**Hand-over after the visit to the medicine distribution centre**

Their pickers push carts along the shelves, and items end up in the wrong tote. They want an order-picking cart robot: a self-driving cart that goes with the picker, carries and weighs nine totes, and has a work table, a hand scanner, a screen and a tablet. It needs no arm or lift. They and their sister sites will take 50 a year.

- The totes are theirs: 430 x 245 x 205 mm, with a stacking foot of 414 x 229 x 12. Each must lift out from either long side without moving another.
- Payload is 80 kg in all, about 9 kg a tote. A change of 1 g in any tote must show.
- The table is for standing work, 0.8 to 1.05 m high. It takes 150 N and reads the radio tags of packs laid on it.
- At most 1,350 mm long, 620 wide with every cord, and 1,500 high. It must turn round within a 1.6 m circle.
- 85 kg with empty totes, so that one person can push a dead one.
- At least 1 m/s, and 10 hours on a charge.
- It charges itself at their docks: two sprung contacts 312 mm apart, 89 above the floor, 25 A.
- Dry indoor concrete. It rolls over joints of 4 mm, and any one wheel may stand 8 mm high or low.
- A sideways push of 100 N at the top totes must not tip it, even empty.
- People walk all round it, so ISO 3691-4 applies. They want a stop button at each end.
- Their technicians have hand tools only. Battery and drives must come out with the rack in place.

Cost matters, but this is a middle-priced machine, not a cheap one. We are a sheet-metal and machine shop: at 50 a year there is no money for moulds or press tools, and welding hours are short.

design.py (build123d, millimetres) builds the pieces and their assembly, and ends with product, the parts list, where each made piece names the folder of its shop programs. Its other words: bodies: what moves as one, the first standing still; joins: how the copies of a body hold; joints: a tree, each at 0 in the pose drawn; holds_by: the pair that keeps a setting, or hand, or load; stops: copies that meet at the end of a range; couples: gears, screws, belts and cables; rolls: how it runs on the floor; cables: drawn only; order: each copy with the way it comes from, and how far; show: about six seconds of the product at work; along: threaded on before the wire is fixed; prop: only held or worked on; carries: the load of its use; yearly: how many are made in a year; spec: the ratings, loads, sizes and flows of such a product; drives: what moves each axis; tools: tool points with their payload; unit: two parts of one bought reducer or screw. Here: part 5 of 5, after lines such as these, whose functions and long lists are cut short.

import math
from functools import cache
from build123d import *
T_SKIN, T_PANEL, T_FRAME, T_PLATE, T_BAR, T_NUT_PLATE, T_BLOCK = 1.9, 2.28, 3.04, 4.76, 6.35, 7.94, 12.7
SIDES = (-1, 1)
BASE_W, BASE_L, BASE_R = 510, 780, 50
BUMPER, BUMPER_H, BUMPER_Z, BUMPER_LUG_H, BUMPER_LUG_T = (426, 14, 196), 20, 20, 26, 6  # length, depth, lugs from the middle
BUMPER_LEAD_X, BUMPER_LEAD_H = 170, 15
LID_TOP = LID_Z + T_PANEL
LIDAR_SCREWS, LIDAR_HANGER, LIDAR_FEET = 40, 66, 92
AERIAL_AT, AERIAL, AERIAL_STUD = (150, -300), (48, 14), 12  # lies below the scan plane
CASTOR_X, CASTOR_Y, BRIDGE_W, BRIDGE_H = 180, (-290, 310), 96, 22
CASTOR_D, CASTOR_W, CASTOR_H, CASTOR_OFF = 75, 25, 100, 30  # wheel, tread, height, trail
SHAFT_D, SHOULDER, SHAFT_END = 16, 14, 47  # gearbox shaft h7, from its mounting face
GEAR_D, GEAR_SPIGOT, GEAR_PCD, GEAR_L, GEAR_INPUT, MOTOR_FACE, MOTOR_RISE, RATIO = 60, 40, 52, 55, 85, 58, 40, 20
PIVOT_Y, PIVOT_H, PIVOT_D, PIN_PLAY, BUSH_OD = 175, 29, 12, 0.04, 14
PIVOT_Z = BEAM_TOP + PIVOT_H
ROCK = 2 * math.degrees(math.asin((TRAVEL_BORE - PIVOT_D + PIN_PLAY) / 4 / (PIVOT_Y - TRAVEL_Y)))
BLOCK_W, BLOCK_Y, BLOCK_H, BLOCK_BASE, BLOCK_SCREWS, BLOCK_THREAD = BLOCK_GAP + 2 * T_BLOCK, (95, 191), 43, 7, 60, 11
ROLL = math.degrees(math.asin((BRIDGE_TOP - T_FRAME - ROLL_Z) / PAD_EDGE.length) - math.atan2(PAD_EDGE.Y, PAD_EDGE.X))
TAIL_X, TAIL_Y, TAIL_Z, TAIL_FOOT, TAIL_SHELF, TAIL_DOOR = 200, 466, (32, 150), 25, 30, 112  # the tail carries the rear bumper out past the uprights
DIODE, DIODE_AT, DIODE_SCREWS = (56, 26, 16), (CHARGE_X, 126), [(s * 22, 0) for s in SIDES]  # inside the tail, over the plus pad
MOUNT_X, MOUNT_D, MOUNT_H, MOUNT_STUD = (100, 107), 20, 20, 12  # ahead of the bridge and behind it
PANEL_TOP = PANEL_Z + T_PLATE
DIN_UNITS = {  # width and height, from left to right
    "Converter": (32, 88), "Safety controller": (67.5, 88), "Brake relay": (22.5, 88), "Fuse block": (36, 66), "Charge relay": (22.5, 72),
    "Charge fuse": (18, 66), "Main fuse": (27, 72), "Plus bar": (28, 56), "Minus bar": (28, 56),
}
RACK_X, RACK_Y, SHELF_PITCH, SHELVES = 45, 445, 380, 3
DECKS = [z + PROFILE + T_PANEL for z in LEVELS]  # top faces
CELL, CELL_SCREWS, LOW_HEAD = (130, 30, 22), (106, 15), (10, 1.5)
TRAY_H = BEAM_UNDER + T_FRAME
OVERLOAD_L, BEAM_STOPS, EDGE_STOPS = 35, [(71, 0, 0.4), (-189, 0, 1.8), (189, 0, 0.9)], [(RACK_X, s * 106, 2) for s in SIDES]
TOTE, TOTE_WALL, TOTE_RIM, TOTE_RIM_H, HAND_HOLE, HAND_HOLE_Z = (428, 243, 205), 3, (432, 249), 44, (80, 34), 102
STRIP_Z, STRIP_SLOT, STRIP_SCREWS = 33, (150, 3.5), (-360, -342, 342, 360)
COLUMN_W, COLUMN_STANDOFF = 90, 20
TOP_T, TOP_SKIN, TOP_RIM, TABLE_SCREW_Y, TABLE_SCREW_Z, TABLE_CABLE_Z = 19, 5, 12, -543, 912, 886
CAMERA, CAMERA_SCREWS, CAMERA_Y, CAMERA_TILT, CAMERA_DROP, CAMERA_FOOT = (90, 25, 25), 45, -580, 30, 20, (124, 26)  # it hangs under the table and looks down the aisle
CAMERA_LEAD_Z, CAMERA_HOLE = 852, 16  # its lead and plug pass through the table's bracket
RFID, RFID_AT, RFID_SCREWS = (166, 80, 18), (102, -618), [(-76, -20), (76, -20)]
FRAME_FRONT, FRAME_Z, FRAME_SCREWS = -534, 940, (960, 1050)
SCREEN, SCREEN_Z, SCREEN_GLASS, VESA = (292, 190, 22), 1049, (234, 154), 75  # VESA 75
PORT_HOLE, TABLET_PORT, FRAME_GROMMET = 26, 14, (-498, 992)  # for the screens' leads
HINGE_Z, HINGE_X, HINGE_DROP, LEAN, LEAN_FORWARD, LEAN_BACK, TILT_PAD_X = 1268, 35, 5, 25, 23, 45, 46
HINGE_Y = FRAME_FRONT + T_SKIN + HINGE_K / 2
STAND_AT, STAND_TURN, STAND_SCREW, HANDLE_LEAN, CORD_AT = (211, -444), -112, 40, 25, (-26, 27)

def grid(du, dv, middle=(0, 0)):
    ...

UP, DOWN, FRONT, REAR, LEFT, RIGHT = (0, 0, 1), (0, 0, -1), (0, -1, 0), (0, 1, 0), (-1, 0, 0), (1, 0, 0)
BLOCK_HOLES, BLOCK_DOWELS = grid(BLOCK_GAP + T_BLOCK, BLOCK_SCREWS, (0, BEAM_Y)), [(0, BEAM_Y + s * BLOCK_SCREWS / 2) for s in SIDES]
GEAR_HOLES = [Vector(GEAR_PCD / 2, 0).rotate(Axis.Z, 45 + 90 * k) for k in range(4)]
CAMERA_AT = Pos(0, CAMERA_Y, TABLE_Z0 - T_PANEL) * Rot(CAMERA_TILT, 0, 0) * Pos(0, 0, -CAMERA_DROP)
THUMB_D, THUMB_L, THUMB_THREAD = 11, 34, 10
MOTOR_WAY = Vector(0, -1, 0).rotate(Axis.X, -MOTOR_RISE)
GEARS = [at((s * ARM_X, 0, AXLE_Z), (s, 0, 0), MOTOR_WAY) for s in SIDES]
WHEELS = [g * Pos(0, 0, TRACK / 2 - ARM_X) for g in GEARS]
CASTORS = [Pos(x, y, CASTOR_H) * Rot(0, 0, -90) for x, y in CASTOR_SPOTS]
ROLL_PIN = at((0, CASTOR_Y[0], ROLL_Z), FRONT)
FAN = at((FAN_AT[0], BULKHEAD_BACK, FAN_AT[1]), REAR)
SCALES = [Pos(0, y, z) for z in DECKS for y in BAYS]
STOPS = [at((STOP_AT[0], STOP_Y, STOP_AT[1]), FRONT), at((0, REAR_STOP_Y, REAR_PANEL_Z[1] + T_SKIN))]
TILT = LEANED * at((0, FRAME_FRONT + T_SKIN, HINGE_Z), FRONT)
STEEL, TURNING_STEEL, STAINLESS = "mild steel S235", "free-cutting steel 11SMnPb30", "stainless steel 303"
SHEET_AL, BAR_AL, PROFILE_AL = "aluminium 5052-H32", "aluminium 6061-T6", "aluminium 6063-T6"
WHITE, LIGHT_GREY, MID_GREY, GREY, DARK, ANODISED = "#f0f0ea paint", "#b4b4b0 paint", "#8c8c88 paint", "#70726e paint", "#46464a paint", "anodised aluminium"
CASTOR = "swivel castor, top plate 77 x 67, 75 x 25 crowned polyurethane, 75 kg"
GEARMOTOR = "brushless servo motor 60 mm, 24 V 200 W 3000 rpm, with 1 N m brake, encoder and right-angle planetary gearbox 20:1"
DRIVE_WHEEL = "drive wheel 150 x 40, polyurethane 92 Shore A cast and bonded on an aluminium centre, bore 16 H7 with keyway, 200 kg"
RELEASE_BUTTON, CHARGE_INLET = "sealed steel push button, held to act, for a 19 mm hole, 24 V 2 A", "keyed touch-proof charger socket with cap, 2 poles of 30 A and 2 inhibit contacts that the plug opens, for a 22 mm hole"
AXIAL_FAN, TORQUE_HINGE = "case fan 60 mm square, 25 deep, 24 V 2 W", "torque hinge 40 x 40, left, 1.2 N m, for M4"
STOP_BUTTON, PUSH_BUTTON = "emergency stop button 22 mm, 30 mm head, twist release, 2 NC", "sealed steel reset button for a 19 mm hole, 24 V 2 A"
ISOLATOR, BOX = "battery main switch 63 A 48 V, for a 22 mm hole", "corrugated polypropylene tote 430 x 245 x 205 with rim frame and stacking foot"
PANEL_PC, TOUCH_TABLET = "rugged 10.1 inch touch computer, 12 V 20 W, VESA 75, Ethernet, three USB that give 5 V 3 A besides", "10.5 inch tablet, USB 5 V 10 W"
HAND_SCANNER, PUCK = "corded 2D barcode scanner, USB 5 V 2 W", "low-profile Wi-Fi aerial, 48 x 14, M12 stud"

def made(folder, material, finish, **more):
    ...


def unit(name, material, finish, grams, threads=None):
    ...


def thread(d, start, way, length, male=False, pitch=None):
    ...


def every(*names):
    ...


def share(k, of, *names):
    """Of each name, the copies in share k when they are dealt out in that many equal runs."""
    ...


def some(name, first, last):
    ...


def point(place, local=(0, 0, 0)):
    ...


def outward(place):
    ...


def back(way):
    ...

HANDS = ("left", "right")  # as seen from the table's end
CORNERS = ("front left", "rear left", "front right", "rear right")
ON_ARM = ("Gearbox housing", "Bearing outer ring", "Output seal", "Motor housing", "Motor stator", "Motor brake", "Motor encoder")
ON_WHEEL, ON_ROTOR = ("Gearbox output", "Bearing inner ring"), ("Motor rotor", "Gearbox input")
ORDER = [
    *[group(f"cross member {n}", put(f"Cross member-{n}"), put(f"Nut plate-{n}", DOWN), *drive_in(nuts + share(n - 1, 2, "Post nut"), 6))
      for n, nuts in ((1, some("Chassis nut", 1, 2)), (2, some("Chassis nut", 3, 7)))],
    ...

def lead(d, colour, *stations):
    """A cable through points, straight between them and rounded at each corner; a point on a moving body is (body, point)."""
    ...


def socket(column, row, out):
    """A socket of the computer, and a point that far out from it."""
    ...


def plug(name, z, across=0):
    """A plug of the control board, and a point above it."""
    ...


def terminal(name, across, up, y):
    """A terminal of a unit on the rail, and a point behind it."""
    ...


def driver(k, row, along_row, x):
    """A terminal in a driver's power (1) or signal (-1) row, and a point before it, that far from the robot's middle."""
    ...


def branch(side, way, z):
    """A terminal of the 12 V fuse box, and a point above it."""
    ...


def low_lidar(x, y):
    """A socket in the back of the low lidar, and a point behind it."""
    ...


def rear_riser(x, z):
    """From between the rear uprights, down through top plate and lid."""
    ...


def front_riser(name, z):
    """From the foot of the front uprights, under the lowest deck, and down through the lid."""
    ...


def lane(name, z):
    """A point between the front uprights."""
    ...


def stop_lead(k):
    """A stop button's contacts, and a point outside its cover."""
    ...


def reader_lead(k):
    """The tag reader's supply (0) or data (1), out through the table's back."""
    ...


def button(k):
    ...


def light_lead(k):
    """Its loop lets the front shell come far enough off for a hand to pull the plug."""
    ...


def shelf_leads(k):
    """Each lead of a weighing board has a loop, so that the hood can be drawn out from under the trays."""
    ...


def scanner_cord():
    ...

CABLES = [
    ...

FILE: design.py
    lead(4, "grey", *terminal("Fuse block", -6, 40, 300), (-24, 328, 230), *terminal("Brake relay", 4, 28, 332)[::-1]),
    lead(4, "grey", *terminal("Fuse block", -14, -40, 316), (-104, 340, 182), (-244, 340, 182), *driver(0, -1, 26, 244)[::-1]),
    lead(4, "grey", *terminal("Fuse block", 2, -40, 312), (96, 336, 158), (172, 244, 202), (240, 244, 202), *driver(1, -1, 26, 240)[::-1]),
    lead(5, "grey", *terminal("Fuse block", -6, -28, 328), (-108, 348, 170), (-108, 348, 134), (-108, 204, 134), (-108, 204, 174), (-16, 204, 174), (20, 204, 206), *plug("supply", 206)[::-1]),
    # 12 V: converter to the branch fuses, and on to computer, radio, speaker, screen and tag reader
    lead(6, "grey", *terminal("Converter", -7, -28, 352), (-116, 356, 154), (-116, 228, 138), (-116, 228, 182), (-4, 220, 198), (-4, -148, 198), *branch(1, 1, 198)[::-1]),
    lead(5, "grey", *branch(-1, 1, 170), *socket(4, 0, 161)[::-1]),
    lead(3, "grey", *branch(1, 0, 172), (196, -300, 172), (196, -270, 172), (196, -270, PANEL_TOP + 26)),
    lead(3, "grey", *branch(1, -1, 176), (208, -346, 176), (208, -346, PANEL_TOP + 30)),

    lead(7, "black", *branch(-1, -1, 174), *front_riser("screen supply", 210)[::-1], lane("screen supply", 930), (-14, *FRAME_GROMMET), (-100, *FRAME_GROMMET), (-190, -500, 950), (-200, -547, 993), (-168, -547, 993)),
    lead(4, "grey", *branch(-1, 0, 166), *front_riser("reader supply", 218)[::-1], lane("reader supply", TABLE_CABLE_Z), *reader_lead(0)[::-1]),
    # stop circuit
    lead(5, "yellow", *terminal("Safety controller", 14, -40, 344), (-244, 332, 170), *driver(0, -1, 13, 244)[::-1]),
    lead(5, "yellow", *terminal("Safety controller", 26, -40, 348), (244, 344, 154), *driver(1, -1, 13, 244)[::-1]),
    lead(4, "yellow", *terminal("Safety controller", 26, 40, 344), (-76, 344, 210), (-104, 344, 210), (-104, 344, 238), *terminal("Brake relay", -8, 40, 344)[::-1]),
    lead(4, "yellow", *stop_lead(1), (0, 385, 1000), *rear_riser(0, 218), (-76, 338, 222), *terminal("Safety controller", 14, 40, 322)[::-1]),
    lead(3, "yellow", *button(0), *rear_riser(-8, 222), *terminal("Safety controller", 2, 40, 326)[::-1]),
    lead(4, "brown", *button(1), *rear_riser(8, 218), *terminal("Brake relay", -8, 28, 326)[::-1]),
    lead(3, "yellow", (-BUMPER_LEAD_X, TAIL_Y, TAIL_Z[0] + BUMPER_LEAD_H), (-170, 448, 47), (-176, 448, 134), (-176, 396, 134), *terminal("Safety controller", -10, -40, 324)[::-1]),
    lead(3, "yellow", (-156, 440, 133), (-156, 388, 133), *terminal("Safety controller", -22, -40, 316)[::-1]),  # the charge socket's inhibit contacts
    lead(3, "yellow", (BUMPER_LEAD_X, -BASE_L / 2, BUMPER_Z + BUMPER_LEAD_H), (BUMPER_LEAD_X, -380, BUMPER_Z + BUMPER_LEAD_H), (BUMPER_LEAD_X, -380, 162), (-36, -232, 214), (-36, 212, 214), (-136, 220, 142), (-136, 336, 154), *terminal("Safety controller", -10, 40, 336)[::-1]),
    lead(4, "yellow", (-184, -285, 214), (-184, -232, 214), (-44, -232, 214), (-44, 216, 214), (-132, 224, 146), (-132, 360, 146), *terminal("Safety controller", -30, 30, 360)[::-1]),
    lead(4, "yellow", (164, 285, 230), (164, 268, 230), (124, 268, 230), (120, 380, 246), *terminal("Safety controller", 6, 28, 380)[::-1]),
    lead(4, "yellow", *low_lidar(12, -264), (12, -264, 206), (12, 228, 206), (-108, 228, 174), (-108, 228, 142), (-108, 304, 142), (-108, 324, 164), *terminal("Safety controller", -30, -30, 320)[::-1]),
    lead(4, "yellow", *stop_lead(0), (-140, -437, 1216), (-140, -437, 1244), lane("stop", 1244), *front_riser("stop", 222), (0, 188, 222), (-124, 224, 146), (-124, 332, 146), *terminal("Safety controller", -22, 40, 332)[::-1]),
    # CAN from the control board through both drivers to the battery; fan, charge relay, and the rear lidar's network lead
    lead(4, "violet", *plug("drives", 214), (244, -220, 226), *driver(1, -1, -13, 244)[::-1]),
    lead(4, "violet", *driver(1, -1, 0, 220), (240, 212, 130), (240, 236, 146), (108, 236, 146), (108, 212, 170), (-148, 204, 210), (-148, 179, 210), (-148, 179, 238), (-212, 179, 238), *driver(0, -1, -13, 212)[::-1]),
    lead(4, "violet", *driver(0, -1, 0, 244), (-244, 372, 146), (-92, 400, 142), (-72, 400, 126), (-72, 386, 126)),
    lead(3, "grey", *plug("fan", 206), (2, 156, 206), (-60, 212, 202), (-140, 216, 146), (-140, 234, 146), (-204, 254, 146), (-204, 254, 160)),
    lead(4, "grey", *plug("charge", 214, -2), (12, -230, 214), (12, 196, 214), (108, 212, 174), (108, 212, 142), (108, 316, 142), (108, 316, 170), *terminal("Charge relay", 4, -28, 316)[::-1]),
    lead(5, "blue", *socket(4, 1, 17), (4, -219, 218), (4, 204, 218), (124, 204, 138), (124, 244, 138), (188, 256, 214), (188, 285, 214)),
    # front
    lead(4, "violet", *socket(3, 1, 28), *plug("computer", 162)[::-1]),
    light_lead(0), light_lead(1),
    *[cable for k in range(SHELVES) for cable in shelf_leads(k)],
    # computer: camera, front and low lidars, radio and its aerial, inertial sensor and speaker
    lead(4, "black", *socket(1, 1, 21), (-12, -311, 218), *front_riser("camera", 234)[::-1], lane("camera", CAMERA_LEAD_Z), (0, -480, CAMERA_LEAD_Z), point(CAMERA_AT, (0, 14, 0)), point(CAMERA_AT)),
    lead(5, "blue", *socket(2, 1, 20), (-97, -280, 210), (-125, -262, 212), (-160, -262, 212), (-160, -285, 212)),
    lead(5, "blue", *socket(3, 0, 73), *low_lidar(-12, -307)[::-1]),
    lead(5, "blue", *socket(2, 0, 17), (-24, -270, 142), (130, -270, 142)),
    lead(3, "black", (150, -272, PANEL_TOP + 34), (150, -272, 190), (*AERIAL_AT, 210), (*AERIAL_AT, LID_TOP - 10)),
    lead(3, "black", *socket(1, 0, 37), (82, -235, 153), (82, -235, PANEL_TOP + 14)),
    lead(3, "black", *socket(0, 0, 69), (-24, -319, 170), (132, -324, 166), (208, -314, 170), (208, -314, PANEL_TOP + 30)),
    # console
    lead(5, "blue", *socket(0, 1, 17), *front_riser("screen network", 230)[::-1], lane("screen network", SCREEN_Z), (-6, -486, SCREEN_Z), (-6, FRAME_FRONT - T_SKIN, SCREEN_Z)),
    lead(3, "black", ("upper screen", point(TILT, (0, TABLET_PORT, T_PLATE))), ("upper screen", point(TILT, (0, TABLET_PORT, -30))), (0, -470, 1240), (0, -490, 1170), (0, -490, SCREEN_Z + 6), (0, FRAME_FRONT - T_SKIN, SCREEN_Z + 6)),
    lead(4, "black", *reader_lead(1), (0, -482, SCREEN_Z - 6), (0, FRAME_FRONT - T_SKIN, SCREEN_Z - 6)),
    scanner_cord(),
]

PLAIN_BUSH = unit("flanged plain bush 12 x 14 x 9, flange 20, plastic", "filled pa6 with solid lubricant", "dark grey plastic", 0.77)
CIRCLIP = {**unit("shaft circlip DIN 471 12 x 1, groove 11.5 x 1.1", "spring steel", "blackened spring steel", 0.5), "flexible": True}
LOW_SCREW = unit("ultra-low head socket screw M6 x 16, head 10 x 1.5, alloy steel", "alloy steel", "zinc steel", 4.2, [thread(6, (0, 0, 0), DOWN, 16, True)])

product = {
    "name": "Order-picking cart robot",
    "yearly": 50,
    "pieces": {
        "Chassis tub": made("chassis_tub", STEEL, GREY),
        "Castor bridge": made("castor_bridge", STEEL, GREY),
        "Pin plate": made("pin_plate", STEEL, GREY),
        "Mount lug": made("mount_lug", STEEL, GREY),
        "Pivot beam": made("pivot_beam", STEEL, GREY),
        "Battery tray": made("battery_tray", STEEL, GREY),
        "Tail plate": made("tail_plate", STEEL, GREY),
        "Cross member": made("cross_member", STEEL, GREY),
        "Nut plate": made("nut_plate", STEEL, GREY),
        "Wall nut": {"bought": "CLINCH M4"},
        "Chassis nut": {"bought": "CLINCH M5"},
        "Post nut": {"bought": "CLINCH M5"},
        "Tail nut": {"bought": "CLINCH M4"},
        "Castor plate": unit(CASTOR, "zinc steel", "zinc steel", 153),
        "Castor fork": unit(CASTOR, "zinc steel", "zinc steel", 194),
        "Castor wheel": unit(CASTOR, "rubber", "grey", 87),
        "Castor bolt": {"bought": "ISO4762 M8x20"},
        "Castor nut": {"bought": "ISO7040 M8"},
        "Front axle": made("front_axle", STEEL, GREY),
        "Axle sleeve": made("axle_sleeve", STEEL, GREY),
        "Axle bush": PLAIN_BUSH,
        "Axle pad": unit("self-adhesive solid rubber strip 30 x 6, NBR 80 Shore A, cut to length", "rubber NBR", "black rubber", 8),
        "Axle pin": made("axle_pin", STAINLESS, "stainless steel"),
        "Axle circlip": CIRCLIP,
        "Pivot block": made("pivot_block", BAR_AL, ANODISED, threads=[thread(6, (*p, 0), UP, BLOCK_THREAD) for p in BLOCK_HOLES]),
        "Block dowel": {"bought": "ISO2338 6x10"},
        "Block screw": {"bought": "ISO7380 M6x12"},
        "Swing arm": made("swing_arm", BAR_AL, ANODISED),
        "Castor seat": made("castor_seat", BAR_AL, ANODISED),
        "Pivot sleeve": made("pivot_sleeve", TURNING_STEEL, "zinc steel"),
        "Pivot bush": PLAIN_BUSH,
        "Travel bush": unit("rubber tube 18 x 24, NBR 80 Shore A, cut to length", "rubber NBR", "black rubber", 3),
        "Pivot pin": made("pivot_pin", STAINLESS, "stainless steel"),
        "Circlip": CIRCLIP,
        "Gearbox housing": unit(GEARMOTOR, "aluminium", "black paint", 900, [thread(5, p, DOWN, 12) for p in GEAR_HOLES]),
        "Gearbox output": unit(GEARMOTOR, "steel", "bright steel", 550, [thread(5, (0, 0, SHAFT_END), DOWN, 14)]),
        "Gearbox input": unit(GEARMOTOR, "steel", "bright steel", 140),
        "Bearing outer ring": unit(GEARMOTOR, "steel", "bright steel", 45),
        "Bearing inner ring": unit(GEARMOTOR, "steel", "bright steel", 24),
        "Output seal": unit(GEARMOTOR, "rubber NBR", "black rubber", 4),
        "Motor housing": unit(GEARMOTOR, "aluminium", "black paint", 300),
        "Motor stator": unit(GEARMOTOR, "laminated steel and copper", "copper", 520),
        "Motor rotor": unit(GEARMOTOR, "steel with magnets", "nickel", 320),
        "Motor brake": unit(GEARMOTOR, "steel", "zinc steel", 380),
        "Motor encoder": unit(GEARMOTOR, "pa6", "black plastic", 70),
        "Gearbox screw": {"bought": "ISO4762 M5x20"},
        "Key": unit("parallel key DIN6885 A 5 x 5 x 28, steel C45", "steel C45", "bright steel", 5.3),
        "Wheel rim": unit(DRIVE_WHEEL, "aluminium", "aluminium", 550),
        "Tread": unit(DRIVE_WHEEL, "polyurethane rubber", "dark grey plastic", 130),
        "Wheel cap": made("wheel_cap", STAINLESS, "stainless steel"),
        "Wheel screw": {"bought": "ISO4762 M5x16"},
        "Battery": unit("slide-in LiFePO4 battery pack 25.6 V 50 Ah, 60 A, with protection board (BMS) and thermistor", "cells in a plastic case", "blue plastic", 11000),
        "Battery screw": {"bought": "ISO7380 M5x10"},
        "Rubber mount": unit("rubber buffer mount 20 x 20 M6, stud 12 mm and tapped hole", "zinc steel plates on rubber", "black", 20, [thread(6, (0, 0, 0), DOWN, MOUNT_STUD, True), thread(6, (0, 0, MOUNT_H), DOWN, 6)]),
        "Mount nut": {"bought": "ISO7040 M6"},
        "Mount screw": {"bought": "ISO7380 M6x10"},
        "Front plate": made("front_plate", SHEET_AL, "aluminium"),
        "Rear plate": made("rear_plate", SHEET_AL, "aluminium"),
        "Rear plate screw": {"bought": "ISO7380 M5x12"},
        "Computer": unit("fanless navigation computer 12 V 30 W, five Ethernet, three USB with 5 V 1 A each, CAN", "aluminium", "black anodised aluminium", 900),
        "Radio": unit("industrial Wi-Fi client 12 V 4 W", "aluminium", "dark grey paint", 220),
        "Inertial sensor": unit("inertial sensor, 6 axes, 5 V USB", "aluminium", "orange paint", 30),
        "Branch fuses": unit("blade fuse box with cover, one input and five fused ways, each with its 0 V terminal, 32 V, fuses 1 to 5 A", "pa6", "black plastic", 90),
        "Speaker": unit("boxed loudspeaker with built-in amplifier, 12 V 5 W, USB audio input", "ABS", "black plastic", 90),
        "Driver bracket": made("driver_bracket", SHEET_AL, "aluminium"),
        "Driver nut": {"bought": "CLINCH M4"},
        "Servo driver": unit("servo driver 24 V, 15 A rated, 40 A peak, CANopen, two-channel safe torque off, stop input, own logic supply, encoder output", "aluminium", "dark grey paint", 320),
        "Driver screw": {"bought": "ISO4762 M4x10"},
        "Front unit screw": {"bought": "ISO4762 M4x8"},
        "Rear unit screw": {"bought": "ISO4762 M4x8"},
        "DIN rail": unit("top-hat rail EN 60715 35 x 7.5, 296 long", "zinc steel", "zinc steel", 98),
        "DIN screw": {"bought": "ISO4762 M4x6"},
        "Converter": unit("isolated DC/DC converter 24 V to 12 V 10 A, clip-on", "pa6", "grey plastic", 480),
        "Safety controller": unit("safety controller 24 V, eight two-channel inputs, two encoder inputs for safe speed, restart and feedback inputs, four two-channel outputs with delay, clip-on", "pa6", "yellow plastic", 420),
        "Brake relay": unit("safety relay 24 V, force-guided, 2 NO and 2 NC, 6 A, clip-on", "pa6", "yellow plastic", 150),
        "Fuse block": unit("fused terminal block, 6 ways with 0 V terminals, 2 to 10 A, clip-on", "pa6", "light grey plastic", 110),
        "Charge relay": unit("charge relay 24 V coil, 32 A DC, with mirror contact, clip-on", "pa6", "white plastic", 130),
        "Charge fuse": unit("fuse holder with fuse 10 x 38, 32 A 80 V DC, clip-on", "pa6", "light grey plastic", 60),
        "Main fuse": unit("fuse holder with fuse 14 x 51, 40 A 80 V DC, clip-on", "pa6", "red plastic", 110),
        "Plus bar": unit("touch-proof distribution block 80 A, 7 ways to 16 mm2, red, clip-on", "pa6", "red plastic", 70),
        "Minus bar": unit("touch-proof distribution block 80 A, 7 ways to 16 mm2, blue, clip-on", "pa6", "blue plastic", 70),
        "Fan frame": unit(AXIAL_FAN, "pbt, glass-filled", "black plastic", 38),
        "Fan rotor": unit(AXIAL_FAN, "pbt, glass-filled", "dark grey plastic", 26),
        "Fan screw": {"bought": "TAPPING 4.2x16"},
        "Switch bracket": made("switch_bracket", STEEL, "zinc steel"),
        "Main switch": unit(ISOLATOR, "pa6", "red plastic", 80, [thread(22, (0, 0, 0), DOWN, 13, True, 1.5)]),
        "Main switch nut": unit(ISOLATOR, "pa6", "black plastic", 4, [thread(22, (0, 0, -T_PANEL), DOWN, 5, False, 1.5)]),
        "Control board": made("control_board", "FR4", "green"),
        "Board standoff": {"bought": "STANDOFF M3x10"},
        "Board screw": {"bought": "ISO7380 M3x6"},
        "Camera bracket": made("camera_bracket", SHEET_AL, "black anodised aluminium"),
        "Camera": unit("depth camera 90 x 25 x 25, USB 5 V 3 W", "aluminium", "black", 72, [thread(3, (s * CAMERA_SCREWS / 2, 0, 0), FRONT, 6) for s in SIDES]),
        "Camera screw": {"bought": "ISO7380 M3x6"},
        "Camera foot screw": {"bought": "ISO7380 M4x8", "finish": "stainless steel"},
        "Camera grommet": unit("open grommet, 16 mm hole, 3 mm sheet", "rubber EPDM", "black rubber", 0.8),
        "Lid": made("lid", SHEET_AL, DARK),
        "Lid screw": {"bought": "ISO7380 M5x8", "finish": "blackened steel"},
        "Aerial": unit(PUCK, "ABS", "black plastic", 40, [thread(AERIAL_STUD, (0, 0, 0), DOWN, 10, True, 1)]),
        "Aerial nut": unit(PUCK, "nickel brass", "nickel", 4, [thread(AERIAL_STUD, (0, 0, -T_PANEL), DOWN, 4, False, 1)]),
        "Lidar hanger": made("lidar_hanger", SHEET_AL, "aluminium"),
        "Hanger nut": {"bought": "CLINCH M4"},
        "Lidar stand": made("lidar_stand", SHEET_AL, "aluminium"),
        "Lidar": unit("2D safety lidar, 270 degrees, 10 m, 24 V 4 W, Ethernet and two switching outputs", "aluminium", "black", 250, [thread(4, (s * LIDAR_SCREWS / 2, 0, 0), UP, 8) for s in SIDES]),
        "Lidar screw": {"bought": "ISO7380 M4x8"},
        "Hanger screw": {"bought": "ISO7380 M4x8", "finish": "blackened steel"},
        "Post": made("post", BAR_AL, "black anodised aluminium"),
        "Outer post": made("outer_post", BAR_AL, "black anodised aluminium"),
        "Top plate": made("top_plate", BAR_AL, MID_GREY),
        "Outer post screw": {"bought": "ISO4762 M5x55"},
        "Top plate screw": {"bought": "ISO7380 M5x16"},
        "Lid grommet": unit("open grommet, 32 mm hole, 2.3 mm sheet", "rubber EPDM", "black rubber", 2),
        "Deck grommet": unit("open grommet, 32 mm hole, 2.3 mm sheet", "rubber EPDM", "black rubber", 2),
        "Front shell": made("front_shell", SHEET_AL, WHITE),
        "Rear shell": made("rear_shell", SHEET_AL, WHITE),
        "Shell screw": {"bought": "ISO7380 M4x8", "finish": "stainless steel"},
        "Diffuser": made("diffuser", "acrylic", "#45d5ff plastic"),
        "Light board": made("light_board", "FR4", "white"),
        "Light standoff": {"bought": "STANDOFF M3x8", "finish": WHITE},
        "Light screw": {"bought": "ISO7380 M3x8"},
        "Bumper": unit("pressure-sensitive safety edge 426 long, on an aluminium carrier with end lugs, 24 V", "aluminium carrier in EPDM", "black rubber", 170),
        "Bumper nut": {"bought": "CLINCH M4"},
        "Bumper screw": {"bought": "ISO7380 M4x16", "finish": "blackened steel"},
        "Rear bumper": unit("pressure-sensitive safety edge 400 long, 25 deep, on an aluminium carrier with end lugs, 24 V", "aluminium carrier in EPDM", "black rubber", 220),
        "Contact block": made("contact_block", "acetal (POM)", "black plastic"),
        "Contact block screw": {"bought": "ISO10642 M4x20"},
        "Charge pad": made("charge_pad", "copper", "nickel"),
        "Pad sleeve": made("pad_sleeve", "copper", "nickel"),
        "Pad screw": {"bought": "ISO10642 M5x30"},
        "Pad lug": unit("crimp ring terminal M5, 4 to 6 mm2", "copper", "tin", 1.4),
        "Pad washer": {"bought": "ISO7089 M5"},
        "Pad nut": {"bought": "ISO7040 M5"},
        "Charge diode": unit("potted ideal-diode module 60 V 40 A, 2 milliohm, with covered terminals and a protected sense output of its input", "aluminium", "black anodised aluminium", 55, [thread(4, (*p, 0), UP, 8) for p in DIODE_SCREWS]),
        "Diode screw": {"bought": "ISO7380 M4x8", "finish": "stainless steel"},
        "Charge socket": unit(CHARGE_INLET, "pa6", "black plastic", 30, [thread(22, (0, 0, 0), DOWN, 13, True, 1.5)]),
        "Charge socket nut": unit(CHARGE_INLET, "pa6", "black plastic", 4, [thread(22, (0, 0, -T_PANEL), DOWN, 5, False, 1.5)]),
        "Tail cover": made("tail_cover", SHEET_AL, WHITE),
        "Tail screw": {"bought": "ISO7380 M4x8", "finish": "stainless steel"},
        "Sill": made("sill", BAR_AL, "dark grey anodised aluminium"),
        "Sill screw": {"bought": "ISO7380 M6x16"},
        "Spine screw": {"bought": "ISO7380 M6x12"},
        "Spine": made("spine", PROFILE_AL, "dark grey anodised aluminium"),
        "Upright": made("upright", PROFILE_AL, WHITE),
        "End cap": unit("end cap for profile 30 x 30", "pa6", "black plastic", 3),
        "Joint screw": {"bought": "ISO4762 M8x35"},
        "Foot gusset": made("foot_gusset", BAR_AL, "dark grey anodised aluminium"),
        "Gusset screw": {"bought": "ISO4762 M8x35"},
        "Gusset bolt": {"bought": "ISO7380 M8x45"},
        "Hammer nut": unit("hammer nut with spring leaf for profile 30, slot 8, M6, steel", "mild steel", "zinc steel", 3.2, [thread(6, (0, 0, 1.6), DOWN, 5.8)]),
        "Slot screw": {"bought": "ISO7380 M6x10", "finish": "stainless steel"},
        "Shim": unit("slotted shim for M6, 24 x 16, picked from 0.25 to 1.5 thick", "stainless steel 304", "stainless steel", 2.2),
        "Deck": made("deck", SHEET_AL, LIGHT_GREY),
        "Post bolt": {"bought": "ISO10642 M8x90"},
        "Scale base": made("scale_base", SHEET_AL, "aluminium"),
        "Base screw": {"bought": "ISO7380 M4x8", "finish": "stainless steel"},
        "Cell plate": made("cell_plate", BAR_AL, "aluminium"),
        "Cell dowel": {"bought": "ISO2338 4x6"},
        "Load cell": unit("single-point load cell 15 kg, class C3, least step 0.75 g, 0.35 mm at capacity, safe to 150%, for platforms to 450 x 450, 130 x 30 x 22", "aluminium", "aluminium", 180, [thread(6, (*p, 0), UP, CELL[2]) for p in grid(*CELL_SCREWS)]),
        "Cell screw": LOW_SCREW,
        "Weighing beam": made("weighing_beam", SHEET_AL, WHITE),
        "Tray": made("tray", SHEET_AL, WHITE),
        "Tray screw": LOW_SCREW,
        "Board hood": made("board_hood", "PETG", "light grey plastic"),
        "Weighing board": made("weighing_board", "FR4", "green"),
        "Weighing board screw": {"bought": "TAPPING 2.9x9.5"},
        "Hood screw": {"bought": "ISO4762 M4x35", "finish": "stainless steel"},
        "Rail": made("rail", SHEET_AL, WHITE),
        "Deck clinch nut": {"bought": "CLINCH M4"},
        "Rail screw": {"bought": "ISO7380 M4x8", "finish": "stainless steel"},
        "Overload screw": unit("flat-point socket set screw M4 x 35 with polyamide locking patch, DIN 267-28", "alloy steel", "zinc steel", 3, [thread(4, (0, 0, 0), DOWN, OVERLOAD_L, True)]),
        "Overload nut": {"bought": "CLINCH M4"},
        "Lead grommet": unit("open grommet, 8 mm hole, 2 mm sheet", "rubber EPDM", "black rubber", 0.3),
        "Pick lights": unit("pick-to-light LED bar, three zones, 24 V 3 W", "aluminium", "grey", 190, [thread(3, (0, y, 0), LEFT, 8) for y in STRIP_SCREWS]),
        "Strip screw": {"bought": "ISO7380 M3x8", "finish": "stainless steel"},
        "Tote": {**unit(BOX, "PP", "#173a94 plastic", 400), "prop": True},
        "Tote rim": {**unit(BOX, "PP", "#22232a plastic", 150), "prop": True},
        "Rear panel": made("rear_panel", STEEL, "yellow paint"),
        "Reset button": unit(PUSH_BUTTON, "stainless steel 304", "stainless steel", 25, [thread(19, (0, 0, 0), DOWN, 16, True, 1)]),
        "Reset nut": unit(PUSH_BUTTON, "nickel brass", "nickel", 4, [thread(19, (0, 0, -T_SKIN), DOWN, 3, False, 1)]),
        "Release button": unit(RELEASE_BUTTON, "stainless steel 304", "stainless steel", 25, [thread(19, (0, 0, 0), DOWN, 16, True, 1)]),
        "Release nut": unit(RELEASE_BUTTON, "nickel brass", "nickel", 4, [thread(19, (0, 0, -T_SKIN), DOWN, 3, False, 1)]),
        "Stop body": unit(STOP_BUTTON, "pa6", "black plastic", 14, [thread(22, (0, 0, 0), DOWN, 13, True, 1.5)]),
        "Stop head": unit(STOP_BUTTON, "pa6", "red plastic", 9),
        "Stop nut": unit(STOP_BUTTON, "pa6", "grey plastic", 4, [thread(22, (0, 0, -T_SKIN), DOWN, 6, False, 1.5)]),
        "Stop contacts": unit(STOP_BUTTON, "pa6", "grey plastic", 28),
        "Stop cover": made("stop_cover", "PETG", "dark grey plastic"),
        "Stop cover screw": {"bought": "TAPPING 2.9x13"},
        "Foot bracket": made("foot_bracket", SHEET_AL, WHITE),
        "Foot box": made("foot_box", SHEET_AL, WHITE),
        "Foot screw": {"bought": "ISO7380 M4x8", "finish": "stainless steel"},
        "Column standoff": unit("male-female hexagon standoff M4 x 20 + 6, 7 across flats, brass", "brass", "brass", 6, [thread(4, (0, 0, 0), DOWN, 6, True), thread(4, (0, 0, COLUMN_STANDOFF), DOWN, 10)]),
        "Column": made("column", SHEET_AL, WHITE),
        "Column screw": {"bought": "ISO7380 M4x6", "finish": "stainless steel"},
        "Table bracket": made("table_bracket", SHEET_AL, WHITE),
        "Table floor": made("table_floor", SHEET_AL, WHITE),
        "Table wall": made("table_wall", SHEET_AL, WHITE),
        "Table back": made("table_back", SHEET_AL, WHITE),
        "Table top": made("table_top", "ABS", "white plastic"),
        "Table seal": unit("self-adhesive closed-cell EPDM foam strip 10 x 3, cut to length", "foam", "light grey", 4),
        "Table screw": {"bought": "ISO7380 M4x12", "finish": "stainless steel"},
        "Tag reader": unit("RFID reader with near-field antenna, 12 V 3 W, data by USB", "ABS", "light grey plastic", 220, [thread(3, (*p, 0), DOWN, 8) for p in RFID_SCREWS]),
        "Reader screw": {"bought": "ISO10642 M3x10", "finish": "stainless steel"},
        "Bottle": {**unit("medicine bottle 200 ml", "HDPE", "white plastic", 120), "prop": True},
        "Screen frame": made("screen_frame", STEEL, MID_GREY),
        "Frame nut": {"bought": "CLINCH M4"},
        "Frame grommet": unit("open grommet, 32 mm hole, 2 mm sheet", "rubber EPDM", "black rubber", 2),
        "Bump pad": {"bought": "FOOT 20x8"},
        "Screen cradle": made("screen_cradle", SHEET_AL, WHITE),
        "Screen": unit(PANEL_PC, "PC-ABS", "black plastic", 1150, [thread(4, (*p, 0), UP, 8) for p in grid(VESA, VESA)]),
        "Screen glass": unit(PANEL_PC, "glass", "#a9d8f7 plastic", 90),
        "Screen screw": {"bought": "ISO7380 M4x10"},
        "Hinge fixed leaf": unit(TORQUE_HINGE, "zinc die-cast", "black powder coated", 38),
        "Hinge moving leaf": unit(TORQUE_HINGE, "zinc die-cast", "black powder coated", 27),
        "Hinge screw": {"bought": "ISO10642 M4x10"},
        "Tablet plate": made("tablet_plate", SHEET_AL, MID_GREY),
        "Tablet": unit(TOUCH_TABLET, "aluminium", "dark grey plastic", 430),
        "Tablet glass": unit(TOUCH_TABLET, "glass", "#b4bccb plastic", 80),
        "Left grip": made("left_grip", "PETG", "white plastic"),
        "Right grip": made("right_grip", "PETG", "white plastic"),
        "Grip screw": {"bought": "TAPPING 2.9x13"},
        "Stop bracket": made("stop_bracket", SHEET_AL, DARK),
        "Stop bracket screw": {"bought": "ISO7380 M4x10"},
        "Scanner plate": made("scanner_plate", STEEL, WHITE),
        "Scanner plate screw": {"bought": "ISO7380 M4x8", "finish": "stainless steel"},
        "Scanner stand": unit("weighted cup stand for a hand scanner", "ABS", "black plastic", 260, [thread(6, (STAND_SCREW, 0, 0), UP, 10)]),
        "Stand screw": made("stand_screw", STAINLESS, "stainless steel", threads=[thread(6, (0, 0, -2), DOWN, THUMB_THREAD - 2, True)]),
        "Scanner": unit(HAND_SCANNER, "PC-ABS", "black plastic", 150),
        "Scanner window": unit(HAND_SCANNER, "acrylic", "#a01226 plastic", 4),
    },
    "bodies": {
        "frame": ["Chassis tub-1"],
        "front axle": every("Front axle", "Axle sleeve", "Axle bush", "Axle pad") + [copy for k in (0, 2) for copy in share(k, 4, "Castor plate", "Castor bolt", "Castor nut")],
        **{f"{hand} arm": share(k, 2, "Swing arm", "Castor seat", "Pivot sleeve", "Pivot bush", "Travel bush", "Gearbox screw", *ON_ARM) + share(2 * k + 1, 4, "Castor plate", "Castor bolt", "Castor nut")
           for k, hand in enumerate(HANDS)},
        **{f"{hand} wheel": share(k, 2, "Wheel rim", "Tread", "Wheel cap", "Wheel screw", "Key", *ON_WHEEL) for k, hand in enumerate(HANDS)},
        **{f"{hand} rotor": share(k, 2, *ON_ROTOR) for k, hand in enumerate(HANDS)},
        **{f"{corner} {part}": [f"Castor {part}-{k + 1}"] for k, corner in enumerate(CORNERS) for part in ("fork", "wheel")},
        "upper screen": every("Tablet plate", "Tablet", "Tablet glass", "Left grip", "Right grip", "Grip screw", "Hinge moving leaf") + some("Hinge screw", 5, 8),
        "fan": ["Fan rotor-1"], "front stop": ["Stop head-1"], "rear stop": ["Stop head-2"],
    },
    "joins": [
        # MIG fillet and stitch welds in the chassis; TIG in the rockers, the front axle, the trays and the table
        *[[copy, "Chassis tub-1", "weld"] for copy in every("Castor bridge", "Pivot beam", "Cross member")], ["Battery tray-1", "Pivot beam-1", "weld"], ["Tail plate-1", "Battery tray-1", "weld"],
        *[[f"Nut plate-{n}", f"Cross member-{n}", "weld"] for n in (1, 2)],
        *[[copy, "Castor bridge-1", "weld"] for copy in every("Pin plate", "Mount lug")], ["Axle sleeve-1", "Front axle-1", "weld"],
        *[[copy, "Axle sleeve-1", "press"] for copy in every("Axle bush")], *[[copy, "Front axle-1", "glue"] for copy in every("Axle pad")],
        *[[beam, tray, "weld"] for beam, tray in zip(every("Weighing beam"), every("Tray"))],
        *[[copy, "Table floor-1", "weld"] for copy in every("Table bracket", "Table wall", "Table back")], ["Table back-1", "Table wall-1", "weld"],
        *[join for n in (1, 2) for join in (
            [f"Castor seat-{n}", f"Swing arm-{n}", "weld"], [f"Pivot sleeve-{n}", f"Swing arm-{n}", "press"], [f"Travel bush-{n}", f"Swing arm-{n}", "glue"],
            [f"Bump pad-{n}", "Screen frame-1", "glue"])], ["Table seal-1", "Table top-1", "glue"],  # the pads and the seal are self-adhesive
        *[[copy, f"Pivot block-{k // 2 + 1}", "press"] for k, copy in enumerate(every("Block dowel"))],
        *[[copy, plate, "press"] for copy, plate in zip(every("Cell dowel"), every("Cell plate"))],
        # clinch nuts and standoffs are pressed in after coating
        *[[copy, "Chassis tub-1", "press"] for copy in every("Wall nut", "Bumper nut")],
        *[[copy, sheet, "press"] for copy, sheet in zip(every("Chassis nut"), ["Cross member-1"] * 2 + ["Cross member-2"] * 5 + ["Battery tray-1"] * 2)],
        *[[copy, f"Cross member-{k // 2 + 1}", "press"] for k, copy in enumerate(every("Post nut"))],
        *[[copy, "Tail plate-1", "press"] for copy in every("Tail nut")],
        *[[copy, f"Driver bracket-{k // 4 + 1}", "press"] for k, copy in enumerate(every("Driver nut"))],
        *[[copy, f"{sheet}-{k + 1}", "press"] for k in range(len(SCALES)) for copy, sheet in zip(share(k, 9, "Overload nut"), ["Weighing beam"] * len(BEAM_STOPS) + ["Tray"] * len(EDGE_STOPS))],
        *[[copy, f"Lidar hanger-{k // 2 + 1}", "press"] for k, copy in enumerate(every("Hanger nut"))],
        *[[copy, "Screen frame-1", "press"] for copy in every("Frame nut")],
        *[[copy, f"Pivot sleeve-{k // 2 + 1}", "press"] for k, copy in enumerate(every("Pivot bush"))],
        *[[copy, "Front plate-1", "press"] for copy in every("Board standoff")],
        *[[copy, deck, "press"] for k, deck in enumerate(every("Deck")) for copy in share(k, 3, "Deck clinch nut")],

        *[[copy, "Front shell-1", "press"] for copy in every("Light standoff")],
        *[[f"End cap-{cap}", f"Upright-{upright}", "press"] for cap, upright in ((1, 1), (3, 2), (4, 3), (2, 4))],
        *[[f"{name}-1", "DIN rail-1", "clamp"] for name in DIN_UNITS],
        *[[tote, tray, "rests"] for tote, tray in zip(every("Tote"), every("Tray"))],
        ["Scanner-1", "Scanner stand-1", "rests"], ["Bottle-1", "Table top-1", "rests"],
    ],
    "joints": [
        {"name": "front suspension", "type": "hinge", "on": "frame", "moves": "front axle", "at": point(ROLL_PIN), "axis": REAR, "range": [-ROLL, ROLL], "holds_by": "load"},
        *[joint for k, hand in enumerate(HANDS) for joint in (
            {"name": f"{hand} suspension", "type": "hinge", "on": "frame", "moves": f"{hand} arm", "at": [SIDES[k] * CASTOR_X, PIVOT_Y, PIVOT_Z], "axis": RIGHT, "range": [-ROCK, ROCK], "holds_by": "load"},
            {"name": f"{hand} drive", "type": "hinge", "on": f"{hand} arm", "moves": f"{hand} wheel", "at": point(WHEELS[k]), "axis": RIGHT},
            {"name": f"{hand} motor", "type": "hinge", "on": f"{hand} arm", "moves": f"{hand} rotor", "at": point(GEARS[k], (0, 0, -GEAR_INPUT)), "axis": list(MOTOR_WAY)})],
        *[joint for k, corner in enumerate(CORNERS) for joint in (
            {"name": f"{corner} swivel", "type": "hinge", "on": f"{HANDS[k // 2]} arm" if k % 2 else "front axle", "moves": f"{corner} fork", "at": point(CASTORS[k]), "axis": UP},
            {"name": f"{corner} roll", "type": "hinge", "on": f"{corner} fork", "moves": f"{corner} wheel", "at": point(CASTORS[k], (-CASTOR_OFF, 0, CASTOR_D / 2 - CASTOR_H)), "axis": RIGHT})],
        {"name": "screen tilt", "type": "hinge", "on": "frame", "moves": "upper screen", "at": [0, HINGE_Y, HINGE_Z], "axis": LEFT, "range": [LEAN_FORWARD - LEAN, LEAN_BACK - LEAN],
         "holds_by": ["Hinge fixed leaf-1", "Hinge moving leaf-1"]},
        {"name": "fan", "type": "hinge", "on": "frame", "moves": "fan", "at": point(FAN), "axis": REAR},
        *[{"name": f"{end} stop", "type": "slide", "on": "frame", "moves": f"{end} stop", "at": point(STOPS[k]), "axis": back(outward(STOPS[k])), "range": [0, 5]} for k, end in enumerate(("front", "rear"))],
    ],
    # A rocker's travel lets its three wheels follow a floor that is 12 out of plane, up or down; the front axle's lets one of its castors stand 10 above the other.
    "stops": [
        *[{"joint": "front suspension", "at": -s * ROLL, "between": [copy, "Castor bridge-1"]} for s, copy in zip(SIDES, every("Axle pad"))],
        *[{"joint": f"{hand} suspension", "at": s * ROCK, "between": [f"Travel bush-{k + 1}", f"Pivot pin-{2 * k + 2}"]} for k, hand in enumerate(HANDS) for s in SIDES],
        *[{"joint": "screen tilt", "at": lean - LEAN, "between": ["Tablet plate-1", stop]} for lean, stop in ((LEAN_FORWARD, "Bump pad-1"), (LEAN_BACK, "Screen frame-1"))],
    ],
    "couples": [{"follows": f"{hand} motor", "drive": f"{hand} drive", "ratio": RATIO * SIDES[k], "between": [f"Gearbox input-{k + 1}", f"Gearbox output-{k + 1}"], "unit": True} for k, hand in enumerate(HANDS)],
    # 0.64 N m rated and 1.9 peak at the motor, 90% through the gearbox; 150 rpm at the wheel is 1.18 m/s.
    "drives": [{"joint": f"{hand} drive", "by": [f"Motor stator-{k + 1}", f"Motor rotor-{k + 1}"], "rated": 11.5, "peak": 30, "speed": 900, "brake": True} for k, hand in enumerate(HANDS)],
    "rolls": {"along": FRONT, "wheels": [[f"{hand} drive", f"Tread-{k + 1}"] for k, hand in enumerate(HANDS)] + [[f"{corner} roll", f"Castor wheel-{k + 1}"] for k, corner in enumerate(CORNERS)]},
    "tools": [{"on": "Deck-2", "at": [0, 0, DECKS[1] + TRAY_H + TOTE[2] / 2], "payload_kg": 80}],  # the load of nine totes, at their common middle
    "carries": [{"on": every("Tray"), "newtons": 785}, {"on": ["Table top-1"], "newtons": 150}],
    "cables": CABLES,
    "order": ORDER,
    "show": [
        {"move": {"roll": 800, "fan": 720}, "seconds": 2.2},
        {"light": True, "seconds": 0.5},
        {"move": {"screen tilt": 15}, "seconds": 0.8},
        {"move": {"screen tilt": 0}, "seconds": 0.6},
        {"move": {"roll": 700, **{f"{corner} swivel": 180 for corner in CORNERS}}, "seconds": 0.8},
        {"move": {"roll": 200}, "seconds": 1.7},
    ],
    "spec": {
        "grams": 85000,
        "size": [1190, 520, 1335], "volts": 25.6, "watts": 100, "run_hours": 10, "ip": 20,  # the watts are a shift's average
    },
}
